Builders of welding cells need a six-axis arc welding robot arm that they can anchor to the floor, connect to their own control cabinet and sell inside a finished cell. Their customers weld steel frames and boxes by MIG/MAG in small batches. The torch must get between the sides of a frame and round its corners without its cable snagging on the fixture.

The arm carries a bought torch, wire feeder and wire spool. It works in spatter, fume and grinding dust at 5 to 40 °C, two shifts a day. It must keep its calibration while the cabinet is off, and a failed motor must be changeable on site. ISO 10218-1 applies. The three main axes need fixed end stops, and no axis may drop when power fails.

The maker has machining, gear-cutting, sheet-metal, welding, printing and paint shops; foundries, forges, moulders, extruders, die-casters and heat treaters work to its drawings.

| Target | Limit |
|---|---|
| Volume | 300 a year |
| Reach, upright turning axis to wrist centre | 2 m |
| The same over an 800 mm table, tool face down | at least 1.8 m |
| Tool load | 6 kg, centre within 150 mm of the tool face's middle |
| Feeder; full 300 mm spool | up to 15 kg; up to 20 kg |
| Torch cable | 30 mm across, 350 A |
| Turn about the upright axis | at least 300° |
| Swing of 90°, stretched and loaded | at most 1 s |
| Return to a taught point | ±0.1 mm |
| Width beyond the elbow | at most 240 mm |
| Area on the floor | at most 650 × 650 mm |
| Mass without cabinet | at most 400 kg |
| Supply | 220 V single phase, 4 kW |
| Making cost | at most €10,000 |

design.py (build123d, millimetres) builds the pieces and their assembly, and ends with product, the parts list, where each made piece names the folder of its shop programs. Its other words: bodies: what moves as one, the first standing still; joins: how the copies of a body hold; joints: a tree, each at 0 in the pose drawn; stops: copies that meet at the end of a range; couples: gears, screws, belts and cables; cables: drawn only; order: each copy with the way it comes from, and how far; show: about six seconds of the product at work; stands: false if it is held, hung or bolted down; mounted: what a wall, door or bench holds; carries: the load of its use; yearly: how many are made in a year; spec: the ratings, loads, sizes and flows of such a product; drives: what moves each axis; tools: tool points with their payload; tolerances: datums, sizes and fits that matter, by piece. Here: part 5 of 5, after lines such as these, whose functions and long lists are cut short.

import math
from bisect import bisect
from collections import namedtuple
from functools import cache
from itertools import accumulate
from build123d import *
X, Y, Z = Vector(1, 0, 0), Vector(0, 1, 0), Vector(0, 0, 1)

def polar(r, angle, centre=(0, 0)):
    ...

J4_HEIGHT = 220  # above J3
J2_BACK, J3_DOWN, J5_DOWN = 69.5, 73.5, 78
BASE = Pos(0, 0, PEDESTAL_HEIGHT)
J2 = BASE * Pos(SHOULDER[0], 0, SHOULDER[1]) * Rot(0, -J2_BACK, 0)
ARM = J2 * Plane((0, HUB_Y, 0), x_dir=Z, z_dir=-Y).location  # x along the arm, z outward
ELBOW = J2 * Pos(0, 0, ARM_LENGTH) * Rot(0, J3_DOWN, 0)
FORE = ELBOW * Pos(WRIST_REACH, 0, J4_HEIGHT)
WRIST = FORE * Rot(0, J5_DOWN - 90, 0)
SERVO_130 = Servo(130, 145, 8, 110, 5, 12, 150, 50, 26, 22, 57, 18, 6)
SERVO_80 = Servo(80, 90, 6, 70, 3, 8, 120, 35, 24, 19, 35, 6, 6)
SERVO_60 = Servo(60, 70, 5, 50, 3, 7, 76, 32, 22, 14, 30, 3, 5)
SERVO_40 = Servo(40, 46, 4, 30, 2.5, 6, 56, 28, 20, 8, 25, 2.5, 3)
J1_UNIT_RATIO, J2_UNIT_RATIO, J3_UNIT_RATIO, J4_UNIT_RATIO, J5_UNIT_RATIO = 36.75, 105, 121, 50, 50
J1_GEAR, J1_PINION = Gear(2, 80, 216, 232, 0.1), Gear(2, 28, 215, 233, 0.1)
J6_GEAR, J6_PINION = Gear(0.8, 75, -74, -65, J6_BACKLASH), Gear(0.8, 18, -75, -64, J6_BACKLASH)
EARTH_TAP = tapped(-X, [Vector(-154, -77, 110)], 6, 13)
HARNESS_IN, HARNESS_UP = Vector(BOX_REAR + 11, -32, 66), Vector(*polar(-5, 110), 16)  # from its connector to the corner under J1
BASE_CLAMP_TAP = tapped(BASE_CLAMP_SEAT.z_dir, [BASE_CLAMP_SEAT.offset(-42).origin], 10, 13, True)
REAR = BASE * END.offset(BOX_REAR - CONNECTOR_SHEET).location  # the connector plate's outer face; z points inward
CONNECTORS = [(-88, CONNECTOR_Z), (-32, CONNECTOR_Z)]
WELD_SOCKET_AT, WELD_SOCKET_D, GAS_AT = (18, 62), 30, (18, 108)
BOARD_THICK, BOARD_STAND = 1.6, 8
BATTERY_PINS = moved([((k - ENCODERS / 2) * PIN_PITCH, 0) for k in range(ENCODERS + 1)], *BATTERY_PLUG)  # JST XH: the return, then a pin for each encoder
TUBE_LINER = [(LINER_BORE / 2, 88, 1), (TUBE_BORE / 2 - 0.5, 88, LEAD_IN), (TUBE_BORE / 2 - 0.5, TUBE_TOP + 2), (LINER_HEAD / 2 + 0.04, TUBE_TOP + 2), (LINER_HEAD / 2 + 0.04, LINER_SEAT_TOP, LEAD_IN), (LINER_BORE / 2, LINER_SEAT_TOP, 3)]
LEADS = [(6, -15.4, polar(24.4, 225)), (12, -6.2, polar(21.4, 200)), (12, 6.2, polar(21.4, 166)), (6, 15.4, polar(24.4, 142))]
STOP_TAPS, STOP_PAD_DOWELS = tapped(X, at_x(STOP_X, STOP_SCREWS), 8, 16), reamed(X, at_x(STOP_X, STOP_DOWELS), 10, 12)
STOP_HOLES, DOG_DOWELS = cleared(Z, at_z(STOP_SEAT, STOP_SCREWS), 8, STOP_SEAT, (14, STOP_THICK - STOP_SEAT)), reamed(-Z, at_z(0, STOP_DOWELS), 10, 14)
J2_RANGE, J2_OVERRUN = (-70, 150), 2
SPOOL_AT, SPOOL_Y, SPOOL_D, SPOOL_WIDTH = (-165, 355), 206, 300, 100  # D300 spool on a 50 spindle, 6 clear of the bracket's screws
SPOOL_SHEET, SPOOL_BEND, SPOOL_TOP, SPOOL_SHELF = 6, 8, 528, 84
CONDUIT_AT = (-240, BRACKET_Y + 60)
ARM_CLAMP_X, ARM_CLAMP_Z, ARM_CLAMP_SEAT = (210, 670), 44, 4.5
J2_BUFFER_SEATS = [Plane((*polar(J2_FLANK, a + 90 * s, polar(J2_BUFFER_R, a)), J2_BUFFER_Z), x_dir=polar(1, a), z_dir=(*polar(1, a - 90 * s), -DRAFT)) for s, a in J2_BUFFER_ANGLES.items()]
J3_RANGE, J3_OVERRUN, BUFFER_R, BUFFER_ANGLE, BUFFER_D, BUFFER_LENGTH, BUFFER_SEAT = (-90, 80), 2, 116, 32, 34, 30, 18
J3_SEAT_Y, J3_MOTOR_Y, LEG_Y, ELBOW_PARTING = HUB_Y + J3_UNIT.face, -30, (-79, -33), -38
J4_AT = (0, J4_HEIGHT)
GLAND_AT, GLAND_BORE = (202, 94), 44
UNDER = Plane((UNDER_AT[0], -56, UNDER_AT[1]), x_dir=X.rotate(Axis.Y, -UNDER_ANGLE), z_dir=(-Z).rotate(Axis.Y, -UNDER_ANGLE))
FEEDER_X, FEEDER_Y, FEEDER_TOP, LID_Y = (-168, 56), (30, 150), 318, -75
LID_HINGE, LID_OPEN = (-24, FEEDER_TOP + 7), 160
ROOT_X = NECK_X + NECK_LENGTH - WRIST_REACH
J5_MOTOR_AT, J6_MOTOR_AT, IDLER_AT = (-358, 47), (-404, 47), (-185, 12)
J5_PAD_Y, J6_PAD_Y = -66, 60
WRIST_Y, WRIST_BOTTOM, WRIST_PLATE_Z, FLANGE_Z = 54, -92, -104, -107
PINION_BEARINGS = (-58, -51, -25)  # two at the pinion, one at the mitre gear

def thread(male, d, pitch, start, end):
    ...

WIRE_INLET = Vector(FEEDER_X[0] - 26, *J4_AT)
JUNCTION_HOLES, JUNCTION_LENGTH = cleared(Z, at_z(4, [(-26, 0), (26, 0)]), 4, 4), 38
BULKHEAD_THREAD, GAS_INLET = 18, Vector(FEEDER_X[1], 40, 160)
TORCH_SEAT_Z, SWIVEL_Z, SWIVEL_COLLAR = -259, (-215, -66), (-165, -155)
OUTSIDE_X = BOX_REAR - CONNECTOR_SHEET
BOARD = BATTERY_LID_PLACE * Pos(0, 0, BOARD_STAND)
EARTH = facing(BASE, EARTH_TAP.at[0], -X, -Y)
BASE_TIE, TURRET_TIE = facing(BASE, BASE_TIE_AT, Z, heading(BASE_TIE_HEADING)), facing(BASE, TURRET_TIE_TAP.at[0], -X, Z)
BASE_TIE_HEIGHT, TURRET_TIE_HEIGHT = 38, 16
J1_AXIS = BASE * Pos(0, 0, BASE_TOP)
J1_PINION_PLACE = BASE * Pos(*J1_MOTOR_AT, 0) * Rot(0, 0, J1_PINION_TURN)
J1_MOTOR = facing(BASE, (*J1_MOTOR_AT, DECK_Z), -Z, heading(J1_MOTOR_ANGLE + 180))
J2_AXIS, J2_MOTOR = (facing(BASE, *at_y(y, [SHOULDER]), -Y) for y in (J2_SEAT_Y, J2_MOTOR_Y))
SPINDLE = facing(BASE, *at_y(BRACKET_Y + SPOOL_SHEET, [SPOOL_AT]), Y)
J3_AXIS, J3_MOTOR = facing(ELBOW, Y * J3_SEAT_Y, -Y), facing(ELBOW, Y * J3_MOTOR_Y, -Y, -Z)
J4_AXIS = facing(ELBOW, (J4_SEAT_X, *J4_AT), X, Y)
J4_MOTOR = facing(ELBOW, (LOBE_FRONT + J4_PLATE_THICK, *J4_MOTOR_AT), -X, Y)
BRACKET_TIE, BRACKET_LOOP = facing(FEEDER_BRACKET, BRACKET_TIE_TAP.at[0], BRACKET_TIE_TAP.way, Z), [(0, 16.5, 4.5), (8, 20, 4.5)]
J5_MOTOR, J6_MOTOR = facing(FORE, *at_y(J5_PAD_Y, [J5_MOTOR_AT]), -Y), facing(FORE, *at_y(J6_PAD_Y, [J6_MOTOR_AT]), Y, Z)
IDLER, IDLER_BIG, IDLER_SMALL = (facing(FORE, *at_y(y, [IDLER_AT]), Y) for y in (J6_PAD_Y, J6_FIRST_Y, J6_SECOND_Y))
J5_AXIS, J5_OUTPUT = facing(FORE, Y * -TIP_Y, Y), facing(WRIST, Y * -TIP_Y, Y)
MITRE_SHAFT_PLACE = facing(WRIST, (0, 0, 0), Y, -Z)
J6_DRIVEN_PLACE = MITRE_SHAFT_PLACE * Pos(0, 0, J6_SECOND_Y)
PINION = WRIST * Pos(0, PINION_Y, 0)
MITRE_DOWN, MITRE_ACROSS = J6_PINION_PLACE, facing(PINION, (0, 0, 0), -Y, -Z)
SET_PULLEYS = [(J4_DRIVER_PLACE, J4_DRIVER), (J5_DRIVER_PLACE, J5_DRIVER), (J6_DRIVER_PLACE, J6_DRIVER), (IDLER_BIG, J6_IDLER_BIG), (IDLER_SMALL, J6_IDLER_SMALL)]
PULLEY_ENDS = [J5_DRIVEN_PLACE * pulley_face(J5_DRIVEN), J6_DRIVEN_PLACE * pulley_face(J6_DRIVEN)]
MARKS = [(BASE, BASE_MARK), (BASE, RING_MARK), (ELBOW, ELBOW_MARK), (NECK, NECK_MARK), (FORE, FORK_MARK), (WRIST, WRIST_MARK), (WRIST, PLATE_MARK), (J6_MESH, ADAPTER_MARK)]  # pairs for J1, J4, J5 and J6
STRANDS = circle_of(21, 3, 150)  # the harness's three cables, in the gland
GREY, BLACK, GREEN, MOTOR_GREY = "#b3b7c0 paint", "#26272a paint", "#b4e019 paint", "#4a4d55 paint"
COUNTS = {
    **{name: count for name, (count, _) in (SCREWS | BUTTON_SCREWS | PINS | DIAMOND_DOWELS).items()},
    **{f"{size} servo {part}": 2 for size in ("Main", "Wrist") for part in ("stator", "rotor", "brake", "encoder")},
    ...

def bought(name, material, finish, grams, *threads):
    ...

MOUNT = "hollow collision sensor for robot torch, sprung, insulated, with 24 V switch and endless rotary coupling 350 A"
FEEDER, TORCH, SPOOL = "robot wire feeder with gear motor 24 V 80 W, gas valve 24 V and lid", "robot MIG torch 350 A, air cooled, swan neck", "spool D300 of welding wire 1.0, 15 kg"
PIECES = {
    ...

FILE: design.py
    "Feeder socket": bought("flanged torch socket 400 A with cable stud", "brass", "brass", 550),
    "Feeder lid": bought(FEEDER, "steel", "#cfc9c0 paint", 450), "Feeder latch": bought("push-in slide latch", "PA6", "black plastic", 14),
    **{f"{end} window": bought(f"{end.lower()} polycarbonate pane of the feeder's lid", "PC", "clear", 13) for end in ("Rear", "Front")},
    "Collision mount": bought(MOUNT, "aluminium", BLACK, 950, thread(True, 36, 1.5, (0, 0, TORCH_SEAT_Z), (0, 0, -275))),
    "Torch swivel": bought(MOUNT, "PA6-GF30", "black plastic", 350),
    "Mount boot": bought("spatter boot for collision sensor", "silicone", "black rubber", 80), "Boot clamp": bought("band clamp 90 x 8", "stainless steel 304", "stainless steel", 18),
    "Torch nut": bought(TORCH, "aluminium", "black plastic", 70, thread(False, 36, 1.5, (0, 0, TORCH_SEAT_Z), (0, 0, -277))), "Torch neck": bought(TORCH, "copper", "black plastic", 420),
    "Nozzle seat": bought(TORCH, "brass", "brass", 40), "Contact tip": bought(TORCH, "copper", "copper", 30),
}


def copies(*names):
    """Every copy of these pieces; a name with its number stands for itself."""
    return [copy for name in names for copy in ([name] if name not in PIECES else [f"{name}-{k + 1}" for k in range(COUNTS.get(name, 1))])]


def some(name, first, last):
    return [f"{name}-{k}" for k in range(first, last + 1)]


def marks(*numbers):
    return [copy for k in numbers for copy in (f"Zero mark-{k}", *some("Mark screw", 2 * k - 1, 2 * k))]


def motor(name, number=1, parts=("stator", "rotor", "brake", "encoder")):
    return [f"{name} servo {part}-{number}" for part in parts]


def point(frame, *p):
    return (frame * Pos(*p)).position


def toward(frame, way):
    return point(frame, way) - frame.position


def xyz(vector, digits=3):
    return [round(v, digits) for v in vector]


CASE = ("stator", "brake", "encoder")
LID_FITTINGS = copies("Rear window", "Front window", "Feeder latch")
TORCH_PARTS = copies("Torch nut", "Torch neck", "Nozzle seat", "Contact tip")
BODIES = {
    "base": ["Base-1"],
    "turret": copies("J1 reducer output", "J1 ring", "J1 oil seal", *marks(2), "J1 output screw", "Turret", "Turret dowel", "Tube liner", "Tube oil seal", "Turret screw", "Eye bolt", "Large eye bolt", "Small eye bolt", "Stop dog", "Dog dowel", "Stop dog screw", "Main servo stator", "Main servo brake", "Main servo encoder", "Main servo screw",
                     "J2 reducer case", "J2 ring seal", "J2 case screw", "Stop block", "Stop block screw", *some("Grease plug", 2, 3), "Turret ring", "Main servo ring", "Turret clamp", "Turret lead tie", "Bulkhead nut-2", "Spool bracket", "Spool bracket screw", "Spool spindle", "Spindle screw", "Spool reel", "Spool wire", "Spool nut", "Conduit fitting"),
    "J1 centre gear": copies("J1 reducer input", "J1 centre gear", "Centre gear screw"),
    "J1 rotor": copies("Main servo rotor-1", "J1 pinion", "Pinion set screw"),
    "J2 rotor": copies("Main servo rotor-2", "J2 reducer input", "Input gear screw-1"),
    "lower arm": copies("J2 reducer output", "Lower arm", "Foam wrap", "J2 buffer", "J2 buffer screw", "J2 hub screw", "J3 hub screw", "J3 reducer output", "Hub ring", *some("Grease plug", 4, 5), "J2 hub washer", "J3 hub washer", "J2 hub dowel", "J3 hub dowel", "Arm clamp", "Arm clamp screw"),
    "elbow": copies("Elbow housing", "J3 reducer case", "J3 ring seal", "J3 case screw", *motor("J3", 1, CASE), "J3 servo screw", "J3 servo ring", "Grease plug-6", "J3 buffer", "J3 buffer screw", "Gland flange", "Gland insert", "Gland screw", "Harness junction", "Junction screw",
                    "Side plate", "Side plate screw", "Front plate", "Front plate screw", "Under plate", "Under plate screw", "Belt cover", "Belt cover screw", *marks(3), "J4 reducer case", "J4 case screw",
                    "J4 motor plate", "J4 plate screw", *motor("J4", 1, CASE), "J4 servo screw", "J4 belt", "Feeder bracket", "Feeder bracket screw", "Elbow lead tie", "Feeder screw", "Feeder body", "Feeder drive", "Feeder drive screw", "Feeder socket", "Socket screw"),
    "feeder lid": ["Feeder lid-1", *LID_FITTINGS],
    "J3 rotor": copies("J3 servo rotor", "J3 reducer input", "Input gear screw-2"),
    "J4 input": copies("J4 reducer input", "J4 pulley", "J4 pulley screw"),
    "J4 rotor": copies("J4 servo rotor", "J4 motor pulley", "Pulley set screw-1"),
    "forearm": copies("J4 reducer output", "Guide tube", "Neck", *marks(4, 5), "Neck dowel", "Neck screw", "Forearm", "Forearm screw", "Fork plug", "Wrist servo stator", "Wrist servo brake", "Wrist servo encoder", "Wrist servo screw", "Wrist motor plate", "Motor plate screw",
                      "J5 belt", "J5 reducer case", "J5 case screw", "Idler seat", "Idler seat screw", "J6 first belt", "J6 second belt", "Shaft bearing outer", "Bearing cap", "Bearing cap screw", "Fork bearing outer", "Right cover", "Left cover", "Cover screw"),
    "J5 input": copies("J5 reducer input", "J5 pulley", "Pulley washer-1", "Pulley end screw-1"),
    "J5 rotor": copies("Wrist servo rotor-1", "J5 motor pulley", "Pulley set screw-2"),
    "J6 idler": copies("Idler shaft", "Idler key", "Large idler pulley", "Small idler pulley", *some("Pulley set screw", 4, 5), "Shaft bearing inner"),
    "J6 rotor": copies("Wrist servo rotor-2", "J6 motor pulley", "Pulley set screw-3"),

    "wrist": copies("J5 reducer output", "Wrist body", "J5 output screw", "Mitre shim", "Trunnion", "Trunnion screw", "Fork bearing inner", "Mitre bearing outer", "Pinion bearing outer", "Pinion sleeve", "Sleeve shim", "Sleeve lock screw", "Sealing cap",
                    "Wrist grease plug", "Wrist liner", "Torch swivel", "Flange bearing outer", "Wrist ring", "Wrist plate", "J6 oil seal", "Wrist plate screw", *marks(6, 7)),
    "J6 mitre shaft": copies("Mitre shaft", "Mitre gear-1", "Mitre pin-1", "Mitre spacer", "Mitre key", "J6 pulley", "Pulley washer-2", "Pulley end screw-2", "Mitre bearing inner"),
    "J6 pinion": copies("J6 pinion", "Pinion spacer", "Pinion bearing inner", "Mitre gear-2", "Mitre pin-2"),
    "flange": copies("Flange bearing inner", "J6 gear", "J6 gear screw", "Tool flange", "Liner oil seal", "Torch pin", "Torch adapter", *marks(8), "Adapter screw", "Collision mount", "Mount screw", "Mount boot", "Boot clamp", *TORCH_PARTS),
}
BALL_BEARINGS = [("Shaft", "Idler seat", "Idler shaft"), ("Mitre", "Trunnion", "Mitre shaft"), ("Pinion", "Pinion sleeve", "J6 pinion"), ("Fork", "Bearing cap", "Trunnion")]
JOINS = [
    *[[plate, piece, "weld"] for plate in ("Floor plate-1", "Top plate-1") for piece in copies("Column", "Rib")],
    *[[rib, "Column-1", "weld"] for rib in copies("Rib")],
    ["Name plate-1", "Base-1", "glue"], ["Diamond pin-1", "Top plate-1", "glue"],
    *[[standoff, "Battery lid-1", "press"] for standoff in copies("Standoff")],
    *[[seal, seat, "press"] for seal, seat in zip(copies("J1 oil seal", "Tube oil seal", "J6 oil seal", "Liner oil seal", "Sealing cap", "Gland insert"), copies("J1 ring", "Turret", "Wrist plate", "Tool flange", "Wrist body", "Gland flange"))],
    # Each ball bearing is pressed in by its outer ring; its shaft then slips in, so that no force passes the balls.
    *[[ring, f"{seat}-1", "press"] for name, seat, _ in BALL_BEARINGS for ring in copies(f"{name} bearing outer")],
    *[[ring, f"{shaft}-1", "glue"] for name, _, shaft in BALL_BEARINGS for ring in copies(f"{name} bearing inner")],
    *[[pin, hole, "press"] for pin, hole in zip(copies("Mitre pin", "Mitre pin", "Foot dowel"), copies("Mitre shaft", "J6 pinion", "Mitre gear", "Top plate"))],
    *[[pin, hole, "press"] for pin, hole in zip(copies("Turret dowel", "Dog dowel", "J2 hub dowel", "J3 hub dowel"), copies("J1 ring", "Turret", "Turret", "J2 reducer output", "J3 reducer output"))],
    *[[pin, hole, "glue"] for pin, hole in zip(copies("Neck dowel", "Torch pin"), copies("J4 reducer output", "Neck", "Tool flange", "Torch adapter"))],
    ["Stop pin-1", "Base-1", "glue"],  # in a light retaining compound, so that a bent one is drawn out
    ["J1 buffer-1", "Stop pin-1", "press"], ["Tube liner-1", "Turret-1", "press"], ["Wrist liner-1", "Wrist body-1", "press"], ["Torch swivel-1", "Wrist liner-1", "press"],
    *[[fitting, "Feeder lid-1", how] for fitting, how in zip(LID_FITTINGS, ("glue", "glue", "press"))],  # these come fitted to the feeder's lid, the latch by its own clips
    ["Boot clamp-1", "Mount boot-1", "clamp"],
]
# Both of the dog's dowels take the blow, so both are round; their holes are reamed through one bushed jig.
TOLERANCES = {name: {"features": [{"at": xyz(p - holes.way * (holes.depth / 2)), "d": holes.d, "size": "H7", "position": 0.02} for p in holes.at]} for name, holes in (("Turret", STOP_PAD_DOWELS), ("Stop dog", DOG_DOWELS))}


def hinge(name, on, moves, frame, way, *limits):
    return {"name": name, "type": "hinge", "on": on, "moves": moves, "at": xyz(frame.position), "axis": xyz(toward(frame, way), 6), **({"range": list(limits)} if limits else {})}


JOINTS = [
    hinge("J1", "base", "turret", J1_AXIS, Z, -170, 170),
    hinge("J2", "turret", "lower arm", J2, Y, *(end + J2_BACK for end in J2_RANGE)),
    hinge("J3", "lower arm", "elbow", ELBOW, Y, *(end - J3_DOWN for end in J3_RANGE)),
    hinge("J4", "elbow", "forearm", J4_AXIS, Z, -150, 150),
    hinge("J5", "forearm", "wrist", FORE, Y, -J5_DOWN - 120, 120 - J5_DOWN),
    hinge("J6", "wrist", "flange", WRIST * Pos(0, 0, FLANGE_Z), -Z, -360, 360),
    *[hinge(name, on, name, frame, way) for name, on, frame, way in (
        ("J1 centre gear", "turret", J1_AXIS, Z), ("J1 rotor", "turret", J1_MOTOR, -Z), ("J2 rotor", "turret", J2_MOTOR, -Z), ("J3 rotor", "elbow", J3_MOTOR, -Z),
        ("J4 input", "elbow", J4_AXIS, Z), ("J4 rotor", "elbow", J4_MOTOR, -Z), ("J5 input", "forearm", J5_AXIS, Z), ("J5 rotor", "forearm", J5_MOTOR, -Z),
        ("J6 pinion", "wrist", PINION * Pos(0, 0, PINION_BEARINGS[0]), -Z), ("J6 mitre shaft", "wrist", J6_DRIVEN_PLACE, Z), ("J6 idler", "forearm", IDLER, Z), ("J6 rotor", "forearm", J6_MOTOR, Z))],
    {**hinge("feeder lid", "elbow", "feeder lid", ELBOW * Pos(sum(FEEDER_X) / 2, *LID_HINGE), -X, 0, LID_OPEN), "holds_by": "hand"},
]
COUPLES = [
    *[{"follows": shaft, "drive": axis, "ratio": ratio, "between": copies(f"{axis} reducer input", f"{axis} reducer output"), "unit": True} for shaft, axis, ratio in (
        ("J1 centre gear", "J1", J1_UNIT_RATIO - 1), ("J2 rotor", "J2", J2_UNIT_RATIO), ("J3 rotor", "J3", -J3_UNIT_RATIO), ("J4 input", "J4", -J4_UNIT_RATIO), ("J5 input", "J5", -J5_UNIT_RATIO))],
    {"follows": "J1 rotor", "drive": "J1 centre gear", "ratio": -J1_GEAR.teeth / J1_PINION.teeth, "between": copies("J1 pinion", "J1 centre gear")},
    {"follows": "J6 pinion", "drive": "J6", "ratio": -J6_GEAR.teeth / J6_PINION.teeth, "between": copies("J6 pinion", "J6 gear")},
    {"follows": "J6 mitre shaft", "drive": "J6 pinion", "ratio": -1, "between": copies("Mitre gear")},
    *[{"follows": follows, "drive": drive, "between": copies(*pulleys), "belt": f"{belt}-1"} for follows, drive, belt, *pulleys in (
        ("J4 rotor", "J4 input", "J4 belt", "J4 motor pulley", "J4 pulley"), ("J5 rotor", "J5 input", "J5 belt", "J5 motor pulley", "J5 pulley"),
        ("J6 idler", "J6 mitre shaft", "J6 second belt", "Small idler pulley", "J6 pulley"), ("J6 rotor", "J6 idler", "J6 first belt", "J6 motor pulley", "Large idler pulley"))],
]
# Torques are the motor's, times the ratio, times the efficiency (0.8 to 0.9 for a cycloidal stage, 0.75 to 0.85 with belts), but no more than the gearing bears:
# the reducers limit J1, J2 and J4 and the peak of J5, the mitre gears the peak of J6.
DRIVES = [{"joint": axis, "by": motor(name, number, ("stator", "rotor")), "rated": rated, "peak": peak, "speed": speed, "brake": True, **({"with": "J5"} if axis == "J6" else {})} for axis, name, number, rated, peak, speed in (
    ("J1", "Main", 1, 980, 2400, 175), ("J2", "Main", 2, 1078, 2600, 175), ("J3", "J3", 1, 380, 800, 210), ("J4", "J4", 1, 43, 92, 450), ("J5", "Wrist", 1, 24, 56, 450), ("J6", "Wrist", 2, 16, 32, 630))]


# ---------------------------------------------------------------- Order of assembly
def put(names, frame=None, way=Z, travel=60):
    names = names if isinstance(names, list) else [names]
    step = {"put": names if names[0][0] == "@" else copies(*names)}
    return {**step, "from": xyz(toward(frame, way), 6), "travel": travel} if frame else step


def laid(name):
    """The foam is wound on."""
    return {"put": copies(name), "in_place": "wound"}


def built(name, steps, frame, way, travel):
    return [{"group": name, "steps": steps}, put("@" + name, frame, way, travel)]


def bearing(name, number=1):
    return [f"{name} bearing {ring}-{number}" for ring in ("outer", "inner")]


def reducer(axis, *parts):
    return [f"{axis} reducer {part}" for part in parts or ("case", "output", "input")]


def pulley_on(name, number):
    frame = SET_PULLEYS[number - 1][0]
    return [put(name, frame, Z, 40), put(f"Pulley set screw-{number}", frame, X, 25)]


def pulley_end(name, number):
    frame = PULLEY_ENDS[number - 1]
    return [put(name, frame, Z, 40), put(f"Pulley washer-{number}", frame, Z, 20), put(f"Pulley end screw-{number}", frame, Z, 20)]


def mark_on(number):
    frame, seat = MARKS[number - 1]
    return [put(names, frame, seat.z_dir, 15) for names in (marks(number)[:1], marks(number)[1:])]


def main_joint(axis, servo, number, screw, frame, seat, servo_screws):
    return [
        *built(f"{axis} reducer", [put(reducer(axis, "case", "output")), laid(f"{axis} ring seal")], frame, Z, 90),
        put(f"{axis} case screw", frame, Z, 70), put(f"{servo} servo ring-{number}", seat, -Z, 20),
        *built(f"{axis} motor", [put(motor(servo, number)), put(f"{axis} reducer input", seat, Z, 70), put(f"Input gear screw-{screw}", seat, Z, 100)], seat, -Z, 160),
        put(servo_screws, seat, -Z, 40),
    ]


def wrist_motor(axis, number, frame):
    steps = [put(motor("Wrist", number)), put(f"Wrist motor plate-{number}", frame, Z, 40), put(some("Wrist servo screw", 2 * number - 1, 2 * number), frame, -Z, 20), *pulley_on(f"{axis} motor pulley", number + 1)]
    return [*built(f"{axis} motor", steps, frame, Z, 150), put(some("Motor plate screw", 3 * number - 2, 3 * number), frame, Z, 40)]


CONNECTOR_STEPS = [
    put("Connector plate"), put("Gas coupling", REAR, -Z, 40), put("Bulkhead nut-1", REAR, Z, 30),
    put("Cabinet connector", REAR, -Z, 40), put("Connector screw", REAR, -Z, 20), put("Welding socket", REAR, -Z, 40), put("Socket nut", REAR, Z, 40),
]
BATTERY_STEPS = [put("Battery lid"), put("Standoff", REAR, -Z, 20), put("Battery board", REAR, Z, 20), put("Board screw", REAR, Z, 20)]
ELBOW_STEPS = [
    put("Elbow housing"), *main_joint("J3", "J3", 1, 2, J3_AXIS, J3_MOTOR, "J3 servo screw"), put("J3 buffer", J3_AXIS), put("J3 buffer screw", J3_AXIS), put("J3 hub dowel", J3_AXIS, Z, 20), put("Grease plug-6", ELBOW, Y, 20),
    put(reducer("J4"), ELBOW, X, 140), put("J4 case screw", ELBOW, -X, 130), put("J4 pulley", ELBOW, -X, 80), put("J4 pulley screw", ELBOW, -X, 70),
    *built("J4 motor", [put(motor("J4")), put("J4 motor plate", J4_MOTOR), put("J4 servo screw", J4_MOTOR, -Z, 20), *pulley_on("J4 motor pulley", 1)], ELBOW, X, 90),
    put("J4 plate screw", ELBOW, X, 30), laid("J4 belt"), put("Belt cover", ELBOW, -X, 20), put("Belt cover screw", ELBOW, -X, 20),
    put("Harness junction", ELBOW, Y), put("Junction screw", ELBOW, Y, 20),
    put(["Gland flange", "Side plate"], ELBOW, -Y, 50), put("Gland insert", ELBOW, -Y, 50), *mark_on(3), put(["Gland screw", "Side plate screw"], ELBOW, -Y, 30),
    put("Front plate", ELBOW, X, 20), put("Front plate screw", ELBOW, X, 20), put("Under plate", ELBOW, UNDER.z_dir, 20), put("Under plate screw", ELBOW, UNDER.z_dir, 20),
]
FLANGE_STEPS = [
    put("Wrist plate"), put("J6 oil seal", WRIST, -Z, 20), put("Tool flange", WRIST, -Z, 40), put("Liner oil seal", WRIST, -Z, 20), put("Torch pin-1", WRIST, -Z, 20),
    put(bearing("Flange"), WRIST, Z, 30), put("Wrist ring", WRIST, Z, 30), put("J6 gear", WRIST, Z, 30), put("J6 gear screw", WRIST, Z, 30),
]
PINION_STEPS = [
    put("Pinion sleeve"), put(bearing("Pinion", 2), WRIST, -Z, 30), put(bearing("Pinion", 1), WRIST, -Z, 30), put("Pinion spacer", WRIST, Z, 40), put(bearing("Pinion", 3), WRIST, Z, 20),
    put("J6 pinion", WRIST, -Z), put("Mitre gear-2", WRIST, Z, 20), put("Mitre pin-2", MITRE_DOWN, X, 20),
]
WRIST_STEPS = [
    put("Wrist body"), put("Sleeve shim", WRIST, Z, 100), *built("pinion", PINION_STEPS, WRIST, Z, 110), put("Wrist liner", WRIST, -Z, 50), *built("flange", FLANGE_STEPS, WRIST, -Z, 50), put("Wrist plate screw", WRIST, -Z, 30),
    put(["Sleeve lock screw", "Wrist grease plug-1"], WRIST, X, 20), put(["Sealing cap", "Wrist grease plug-2"], WRIST, Z, 20), *mark_on(6), *mark_on(7),
]
MITRE_STEPS = [put("Mitre shaft"), put("Mitre gear-1", WRIST, -Y, 30), put("Mitre pin-1", MITRE_ACROSS, X, 20)]
TRUNNION_STEPS = [put("Trunnion"), put(bearing("Mitre", 1), WRIST, -Y, 30), put("Mitre spacer", WRIST, Y, 30), put(bearing("Mitre", 2), WRIST, Y, 30), *built("mitre shaft", MITRE_STEPS, WRIST, -Y, 60), put("Mitre key", MITRE_SHAFT_PLACE, X, 10)]
IDLER_STEPS = [put("Idler seat"), put(bearing("Shaft", 1), IDLER, -Z, 20), put(bearing("Shaft", 2), IDLER, Z, 20), put("Idler shaft", IDLER, -Z, 50), put("Idler key", IDLER, X, 10), *pulley_on("Large idler pulley", 4), *pulley_on("Small idler pulley", 5)]
FEEDER_STEPS = [
    put(["Feeder body", "Feeder lid"]), *built("wire drive", [put("Feeder drive"), put("Feeder socket", ELBOW, X, 30), put("Socket screw", ELBOW, X, 80)], ELBOW, X, 260), put("Feeder drive screw", ELBOW, -Y, 100), put(LID_FITTINGS, ELBOW, -Y, 20),
    put("Feeder bracket", ELBOW, -Z, 20), put("Feeder screw", ELBOW, -Z, 30), put("Elbow lead tie", BRACKET_TIE, Z, 15),
]
ARM_STEPS = [
    put("Lower arm"), put("Hub ring", ARM, -Z, 20),
    *[put(names, ARM, seat.z_dir, 40) for k, seat in enumerate(J2_BUFFER_SEATS, 1) for names in (f"J2 buffer-{k}", some("J2 buffer screw", 2 * k - 1, 2 * k))],
    *[{"put": [f"Arm clamp-{k + 1}"], "path": [xyz(toward(ARM, move)) for move in (Z * 2, X * (195 - ARM_CLAMP_X[k]), Vector(-75, 0, 9), Z * 100)]} for k in (1, 0)], put("Arm clamp screw", ARM, -Z, 20),
]
ORDER = [
    put("Floor plate"), put("Column", BASE), put("Rib", BASE, Z, 600), put("Top plate", BASE), put(["Foot dowel", "Diamond pin"], BASE, Z, 30),
    put("Base", BASE), put("Foot bolt", BASE), put("Name plate", BASE, -Y, 20), *mark_on(1),
    put("Grease plug-1", BASE, X, 20), put("Earth lug", BASE, -X, 100), put("Toothed washer", BASE, -X, 100), put("Earth screw", BASE, -X, 100),
    {"put": copies("Base lead tie"), "path": [xyz(Z * 9), xyz(X * -60), xyz(Z * 25), xyz(X * -60)]}, {"put": copies("Base clamp"), "path": [xyz(BASE_CLAMP_TAP.way * 15), xyz(X * -12), xyz(Z * 18), xyz(X * -80)]},
    *built("connector plate", CONNECTOR_STEPS, BASE, -X, 60), put("Connector plate screw", BASE, -X, 20), *built("battery lid", BATTERY_STEPS, BASE, -X, 40), put("Battery lid screw", BASE, -X, 20),
    put("Tube ring", BASE, Z, 60), put("Cable tube", BASE, Z, 80), put("Cable tube screw", BASE),
    *built("J1 reducer", [put(reducer("J1")), laid("J1 ring seal")], BASE, Z, 180), put("J1 case screw", BASE, Z, 80), put("Stop pin", BASE), put("J1 buffer", BASE),
    *built("J1 ring", [put("J1 ring"), put("J1 oil seal", BASE, -Z, 30), *mark_on(2), put("Turret dowel", BASE, Z, 20)], BASE, Z, 130), put("J1 output screw", BASE),
    put("J1 centre gear", BASE, Z, 110), put("Centre gear screw", BASE, Z, 70), put("Turret ring", BASE, Z, 80),
    *built("turret", [put("Turret"), put("Tube liner", BASE, -Z, 90), put("Tube oil seal", BASE, -Z, 170)], BASE, Z, 180), put("Turret screw", BASE, Z, 100), put("Eye bolt", BASE, -Y, 30), put("Small eye bolt", BASE, Z, 20),
    put("Large eye bolt-1", BASE, -X, 40), put(["Large eye bolt-2", "Dog dowel"], BASE, X, 40), put("Stop dog", BASE, X, 20), put("Stop dog screw", BASE, X, 30),
    put(["Grease plug-2", "Turret clamp", "Main servo ring-1"], BASE, Z, 20), put("Turret lead tie", BASE, -X, 20),
    *built("J1 motor", [put(motor("Main", 1)), put("J1 pinion", J1_MOTOR), put("Pinion set screw", J1_PINION_PLACE, X, 20)], BASE, Z, 90), put(some("Main servo screw", 1, 4), BASE, Z, 40),
    *main_joint("J2", "Main", 2, 1, J2_AXIS, J2_MOTOR, some("Main servo screw", 5, 8)), put("Grease plug-3", BASE, Y, 20), put("Stop block", J2_AXIS), put("Stop block screw", J2_AXIS, Z, 80),
    put("J2 hub dowel", ARM, Z, 20), *built("lower arm", ARM_STEPS, ARM, Z, 60), put(["J2 hub washer", *some("Grease plug", 4, 5)], ARM, Z, 120), put("J2 hub screw", ARM, Z, 120),
    *built("elbow", ELBOW_STEPS, ARM, -Z, 80), put("J3 hub washer", ARM, Z, 100), put("J3 hub screw", ARM, Z, 100),
    put(["Guide tube", "Neck dowel-1"], ELBOW, X, 200), put("Neck", ELBOW, X), put("Neck screw", ELBOW, X, 240), *mark_on(4),
    put("Neck dowel-2", FORE, X, 20), put("Forearm", FORE, X), put("Forearm screw", FORE, X, 560), put("Fork plug-1", FORE, -Y, 20), put("Fork plug-2", FORE, Y, 20), *mark_on(5),
    # The wrist goes between the cheeks with 2 to spare on each side; the reducer then passes through its cheek into the ear.
    *built("wrist", WRIST_STEPS, WRIST, -Z, 120), put(reducer("J5"), FORE, -Y), put("J5 case screw", FORE, -Y, 40), put("J5 output screw", FORE, Y, 150),
    put("Mitre shim", FORE, Y, 40), *built("trunnion", TRUNNION_STEPS, FORE, Y, 70), put("Trunnion screw", FORE, Y),
    *built("bearing cap", [put("Bearing cap"), put(bearing("Fork"), FORE, -Y, 30)], FORE, Y, 60), put("Bearing cap screw", FORE, Y, 40),
    *pulley_end("J5 pulley", 1), *wrist_motor("J5", 1, J5_MOTOR), laid("J5 belt"),
    # The inner belt goes on first. The idler is then slid to tension the outer belt, and last the motor, in slots of its own, to tension the inner one.
    *pulley_end("J6 pulley", 2), *built("idler", IDLER_STEPS, FORE, Y, 60), put("Idler seat screw", FORE, Y, 40), *wrist_motor("J6", 2, J6_MOTOR), laid("J6 first belt"), laid("J6 second belt"),
    put("Right cover", FORE, -Y, 30), put(some("Cover screw", 1, 8), FORE, -Y, 40), put("Left cover", FORE, Y, 30), put(some("Cover screw", 9, 16), FORE, Y, 40),
    put("Torch adapter", WRIST, -Z, 30), put(["Adapter screw", "Torch pin-2"], WRIST, -Z), *mark_on(8), put(["Collision mount", "Torch swivel"], WRIST, -Z, 80), put("Mount screw", WRIST, -Z, 70), *built("boot", [put("Mount boot"), put("Boot clamp", WRIST, Z, 20)], WRIST, -Z, 120), put(TORCH_PARTS, WRIST, -Z, 70),
    *built("feeder", FEEDER_STEPS, ELBOW, -X, 80), put("Feeder bracket screw", ELBOW, -Z, 30),
    *built("spool holder", [put("Spool bracket"), put("Spool spindle", SPINDLE), put("Spindle screw", SPINDLE, -Z, 40), put("Conduit fitting", BASE, Z, 25), put("Bulkhead nut-2", BASE, -Z, 20)], BASE, Y, 60), put("Spool bracket screw", BASE, Y, 30),
    put(["Spool reel", "Spool wire"], SPINDLE, Z, 130), put("Spool nut", SPINDLE, Z, 30), laid("Foam wrap"),
]


# ---------------------------------------------------------------- Cables
def on(body, frame, *corners):
    return [(body, point(frame, *corner)) for corner in corners]


def alongside(corners, offset):
    """The corners of a strand that keeps its place in a bundle."""
    ways = [(b - a).normalized() for (_, a), (_, b) in zip(corners, corners[1:])]
    strand = []
    for (body, p), before, after in zip(corners, ways[:1] + ways, ways + ways[-1:]):
        offset -= before * (offset.dot(before + after) / before.dot(before + after))
        strand.append((body, p + offset))
    return strand


def cable(d, finish, corners, radius):
    """Runs from corner to corner and rounds each, as widely as there is room, up to radius."""
    legs = [b - a for (_, a), (_, b) in zip(corners, corners[1:])]
    halves = [0, *(math.tan(math.radians(a.get_angle(b)) / 2) for a, b in zip(legs, legs[1:])), 0]
    through = [(*corners[0], legs[0])]
    for k, (body, p) in enumerate(corners[1:-1], 1):
        r = min(max(min(radius, max(BASE_BEND, 3.5 * d)) if body == "base" else radius, 1.5 * d / halves[k]), *(legs[j].length / (halves[j] + halves[j + 1]) for j in (k - 1, k)))
        a, b = legs[k - 1].normalized(), legs[k].normalized()
        through += [(body, p - a * r * halves[k], a), (body, p + (b - a).normalized() * r * (math.hypot(1, halves[k]) - 1), a + b), (body, p + b * r * halves[k], b)]
    through.append((*corners[-1], legs[-1]))
    through = [here for here, ahead in zip(through, through[1:]) if (ahead[1] - here[1]).length > d / 2] + through[-1:]
    return {"d": d, "finish": finish, "through": [[body, xyz(p, 1), xyz(way.normalized())] for body, p, way in through]}


def power_plug(body, frame, servo):
    half = servo.square / 2
    return on(body, frame, (0, half + 20, -150), (0, half + 20, -113)) if servo.square > 100 else on(body, frame, (0, half + 54, 16 - servo.stator), (0, half + 14, 16 - servo.stator))


def encoder_plug(body, frame, servo):
    z, end = -servo.stator - servo.brake - servo.cap / 2, min(servo.square / 2, min(servo.square * 0.33, servo.square / 2 - 6) + 16)
    return on(body, frame, (0, end + 26, z), (0, end, z))


def up_the_tube(k):
    """The k-th motor lead passes over the harness and rises beside it through J1, from tie to tie."""
    d, across, (x, y) = LEADS[k]
    start = (INSERT_X, CONNECTORS[0][0] + 0.8 * across, 56 + 14 * (k % 2))
    in_base = on("base", BASE, start) + on("base", BASE_TIE, (-26, across, BASE_TIE_HEIGHT)) + on("base", BASE_TIE, (26, across, BASE_TIE_HEIGHT)) + on("base", BASE, (x, y, TUBE_LINER[0][1] - 3 * d))
    return in_base + on("turret", BASE, (x, y, 282)) + on("turret", TURRET_TIE, (-60, across, TURRET_TIE_HEIGHT), (68 - 20 * (k % 2), across, TURRET_TIE_HEIGHT))


def sleeved(core):
    """The silver sleeve on a harness cable, from above the turret to the gland."""
    first = next(k for k, (body, *_) in enumerate(core["through"]) if body == "turret")
    return {"d": SLEEVED, "finish": "#c4c8d0 plastic", "through": core["through"][first + 1 : -1]}


def from_battery(k):
    """The k-th pin's lead. The return and the leads for J1 and J2 go to connector 1, the other four to connector 2."""
    (x, y), connector = BATTERY_PINS[k], 0 if k <= 2 else 1
    end = (CONNECTORS[connector][0] - x, BATTERY_LEAD_Z[connector])
    corners = on("base", BOARD, (x, y, BOARD_THICK), (x, y, 36 + x)) + on("base", BASE, (INSERT_X + 30 + x, *end), (INSERT_X, *end))
    return cable(BATTERY_LEAD, "red plastic" if k else "black plastic", corners, 10)


def from_junction(dx, dz, *corners):
    x, z = GLAND_AT[0] + dx, GLAND_AT[1] + dz
    return on("elbow", ELBOW, (x, JUNCTION_Y, z), (x, JUNCTION_Y + 54, z), *corners)


def to_wrist(s, motor_at, plug_y):
    """Round the feeder bracket, then beside the torch cable through J4."""
    y, (x, z) = 20 * s, motor_at
    corners = from_junction(-12, 4.5 * s, (132 + 4.5 * s, 108, GLAND_AT[1] + 4.5 * s), (132 + 4.5 * s, 96, 274 + 4.5 * s), (128 + 4.5 * s, y, 280), (128 + 4.5 * s, y, J4_HEIGHT))
    return corners + on("forearm", FORE, (ROOT_X - 5, y, 0), (x, plug_y, -6), (x, plug_y, z - SERVO_40.square / 2))


INSERT_X, JUNCTION_Y = OUTSIDE_X + 16, LEG_Y[1] + JUNCTION_LENGTH
BATTERY_LEAD, BATTERY_LEAD_Z = 1.6, (122, 116)  # 0.25 mm2, and its height at each connector
RETURN_LINK = [(INSERT_X + out, CONNECTORS[k][0] + across, BATTERY_LEAD_Z[0]) for k, across, out in ((0, 10, 0), (0, 10, 14), (1, -10, 14), (1, -10, 0))]
STRAND, SLEEVED, BUNDLE_BEND, BASE_BEND, GLAND_TURN = 12, 18, 84, 48, 90
HARNESS = [
    *on("base", BASE, tuple(HARNESS_IN), tuple(HARNESS_UP)),
    *on("turret", BASE, (HARNESS_UP.X, HARNESS_UP.Y, 340), (-30, -146, 338), (-16, -172, 236), (52, -270, 236)),
    *on("lower arm", ARM, (72, 18, 130), (150, -2.5, 39), (730, -2.5, 39), (806, 12, 106)),
    *on("elbow", ELBOW, (-82, -226, -12), (-92, -186, 104), (GLAND_AT[0], -168, GLAND_AT[1]), (GLAND_AT[0], LEG_Y[1], GLAND_AT[1])),
]
SLEEVE = [alongside(HARNESS[::-1], toward(ELBOW, Vector(x, 0, z)))[::-1] for x, z in STRANDS]
CORES = [cable(STRAND, "black rubber", strand, BUNDLE_BEND) for strand in SLEEVE]
BESIDE_SLEEVE, IN_SLEEVE = (alongside(HARNESS[::-1], toward(ELBOW, Vector(x, 0, z)))[::-1] for x, z in (polar(21, GLAND_TURN), polar(15, GLAND_TURN + 120)))
STUD = (FEEDER_X[1] + 2, -36, J4_HEIGHT - 9)
# Supplies come from the cabinet, through the two connectors on the base:
#   six servo channels, 220 V: J1 and J2 12 A (32 peak), J3 6 A (18), J4 2.8 A (8.4), J5 and J6 1.3 A (4); 24 V 3 A for the six spring-applied brakes; 5 V 1 A for the encoders.
#   The cabinet holds the breaker and the fuses; its two-channel stop chain cuts the servo channels and the brakes' 24 V.
#   Earth: from connector 1 to a screw of its own in the base, and by a core of each power lead to its motor.
#   Each connector has six poles of 40 A, for J1 and J2 or for J3 and J4, and 36 of 10 A.
#   Connector 1: a power and brake lead of 12 (4 x 2.5 mm2 and a pair) and an encoder lead of 6 each to J1 and J2.
#   Connector 2: the sleeved harness (power and brakes; encoders and collision switch; feeder and gas valve, 24 V 4 A) to the junction on the elbow,
#   and from there two leads each to J3 (4 x 1 mm2) and J4 (4 x 0.75), one hybrid lead of 8 each to J5 and J6, and one to the feeder.
#   Battery board, 3.6 V: keeps the six encoders counting while the cabinet is off. Pins 2 and 3 feed J1 and J2 at connector 1, pins 4 to 7 feed J3 to J6 at connector 2;
#   the return runs from pin 1 to connector 1, and is linked on to connector 2.
#   Welding socket, 350 A: the welding cable to the feeder's stud, then the torch cable, which also carries gas, wire and the collision switch's pair.
#   The wire is at welding voltage. The plastic reel and conduit, the wire drive's plastic frame (which alone holds the socket and stud) and the torch mount insulate it from the robot.
#   The return lead goes from the work to the welding source.
#   Gas coupling, 15 l/min: a hose along the harness to the feeder's valve, then the torch cable. All of its way is inside bought units, so spec names no flow
# Clamps and ties in the base, on the turret, in the lower arm and on the elbow hold the harness and the motor leads, so that they twist in J1 and J4, in plastic liners, and loop at J2 and J3.
# The torch cable ends in the mount's rotary coupling, so J6 does not twist it. The harness's sleeve is drawn on each of its three cables
CABLES = [
    *CORES,
    *[sleeved(core) for core in CORES],
    cable(16, "black rubber", on("base", BASE, (OUTSIDE_X + 24, *WELD_SOCKET_AT), (-150, *WELD_SOCKET_AT)) + BESIDE_SLEEVE[1:-2] + on("elbow", ELBOW, (66, -136, 112), (96, -58, 132), STUD), 64),
    cable(12, "black rubber", up_the_tube(1) + on("turret", BASE, (-102, -14, 468)) + on("turret", J1_MOTOR, (0, 85, -196)) + power_plug("turret", J1_MOTOR, SERVO_130)[1:], 40),
    cable(6, "black rubber", up_the_tube(0) + on("turret", BASE, (-150, -16, 488)) + encoder_plug("turret", J1_MOTOR, SERVO_130), 22),
    cable(12, "black rubber", up_the_tube(2) + on("turret", BASE, (18, 84, 530), (46, 186, 507)) + power_plug("turret", J2_MOTOR, SERVO_130), 40),
    cable(6, "black rubber", up_the_tube(3) + on("turret", BASE, (0, 50, 500), (10, 130, 505), (40, 243, 507)) + encoder_plug("turret", J2_MOTOR, SERVO_130), 22),
    *[from_battery(k) for k in range(len(BATTERY_PINS))],
    cable(BATTERY_LEAD, "black plastic", on("base", BASE, *RETURN_LINK), 10),
    cable(9, "black rubber", from_junction(-8, -13) + power_plug("elbow", J3_MOTOR, SERVO_80), 30),
    cable(5, "black rubber", from_junction(1, -15) + encoder_plug("elbow", J3_MOTOR, SERVO_80), 22),
    cable(8, "black rubber", from_junction(12, 2) + power_plug("elbow", J4_MOTOR, SERVO_60), 26),
    cable(5, "black rubber", from_junction(11, -7, (296, 108, 44)) + encoder_plug("elbow", J4_MOTOR, SERVO_60), 22),
    cable(6, "black rubber", from_junction(0, 12, (170, 124, 112), (98, 130, 112), (98, 122, 168), (FEEDER_X[1], 122, 168)), 22),
    cable(8, "black rubber", to_wrist(1, J5_MOTOR_AT, J5_PAD_Y + 94), 25),
    cable(8, "black rubber", to_wrist(-1, J6_MOTOR_AT, J6_PAD_Y - 94), 25),
    cable(30, "black rubber", on("elbow", ELBOW, (FEEDER_X[1] + 52, *J4_AT)) + on("forearm", FORE, (-336, 0, 0), (-236, 34, -26), (-140, -8, 53)) + on("wrist", WRIST, (0, 0, 68), (0, 0, SWIVEL_Z[1])), 100),  # its bow is the slack for J5
    cable(10, "black rubber", on("turret", BASE, (*CONDUIT_AT, SPOOL_TOP + 46), (*CONDUIT_AT, 630), (-335, 222, 785), (-500, 190, 690)) + on("elbow", ELBOW, (30, 172, -36), (-355, 185, 35), (-355, 205, 245), (-145, 230, 245), (-145, 235, 35), (-366, 60, 35), (-366, *J4_AT), tuple(WIRE_INLET)), 130),  # the coil pays out as J2 reaches forward
    cable(1, "copper", on("turret", BASE, (SPOOL_AT[0] - 131, CONDUIT_AT[1], SPOOL_AT[1] + 38), (*CONDUIT_AT, SPOOL_TOP - 36), (*CONDUIT_AT, SPOOL_TOP - BULKHEAD_THREAD)), 60),
    cable(6, "black plastic", on("base", BASE, (OUTSIDE_X + BULKHEAD_THREAD, *GAS_AT), (-190, *GAS_AT), (-184, 48, 72), (-160, 52, 30), (-30, 46, 14)) + IN_SLEEVE[1:-2] + on("elbow", ELBOW, (76, -156, 90), (120, -62, 122), (120, -40, GAS_INLET.Z), (112, GAS_INLET.Y, GAS_INLET.Z), tuple(GAS_INLET + X * 12)), BUNDLE_BEND),
    cable(4, "green and yellow plastic", on("base", BASE, (INSERT_X, CONNECTORS[0][0], EARTH_TAP.at[0].Z)) + on("base", EARTH, (11, 0, 14)), 12),
]

# The taught program: J1 to J6, seconds, and whether the arc burns. It welds two sides of a box that stands 820 above the floor.
PROGRAM_POINTS = [
    ((-27, 94, -63, 43, -10, -183), 1.3, False),  # over the start
    ((-25.5, 100, -66.5, 42.5, -13.5, -186), 0.4, False),
    ((-17, 95.5, -61.5, 38, -18.5, -186.5), 0.55, True),  # the long side
    ((-7.5, 93, -59.5, 32, -23.5, -184), 0.55, True),
    ((2, 92.5, -59.5, 27, -26.5, -179), 0.55, True),
    ((14.5, 97.5, -67.5, -14.5, -18, -141.5), 0.35, True),  # round the corner
    ((15.5, 115, -90.5, -14, 12.5, -130.5), 0.35, True),
    ((14, 126, -109.5, -12, 16, -127.5), 0.55, True),  # the short side
    ((16, 124.5, -112.5, -11, 20, -125), 0.3, False),  # lift off
    ((0, 0, 0, 0, 0, 0), 1.4, False),
]
SHOW = [{"move": {f"J{k}": angle for k, angle in enumerate(angles, 1)}, "seconds": seconds, "steady": welding} for angles, seconds, welding in PROGRAM_POINTS]

product = {
    "name": "Six-axis hollow-wrist arc welding robot",
    "yearly": 300,
    "pieces": PIECES,
    "bodies": BODIES,
    "joins": JOINS,
    "tolerances": TOLERANCES,
    "joints": JOINTS,
    "stops": [{"joint": "feeder lid", "at": at, "between": ["Feeder lid-1", "Feeder body-1"]} for at in (0, LID_OPEN)],
    "couples": COUPLES,
    "drives": DRIVES,
    "tools": [{"on": "Tool flange-1", "at": xyz(point(WRIST, 0, 0, FLANGE_Z)), "payload_kg": 6}],
    "cables": CABLES,
    "order": ORDER,
    "show": SHOW,
    "carries": [{"on": ["Torch adapter-1"], "newtons": 60}, {"on": ["Feeder bracket-1"], "newtons": 150}, {"on": ["Spool spindle-1"], "newtons": 200}],
    "stands": False,  # anchored to the floor, behind a fence
    "mounted": ["Floor plate-1"],
    "spec": {"grams": 335000, "volts": 220, "watts": 4000},
}
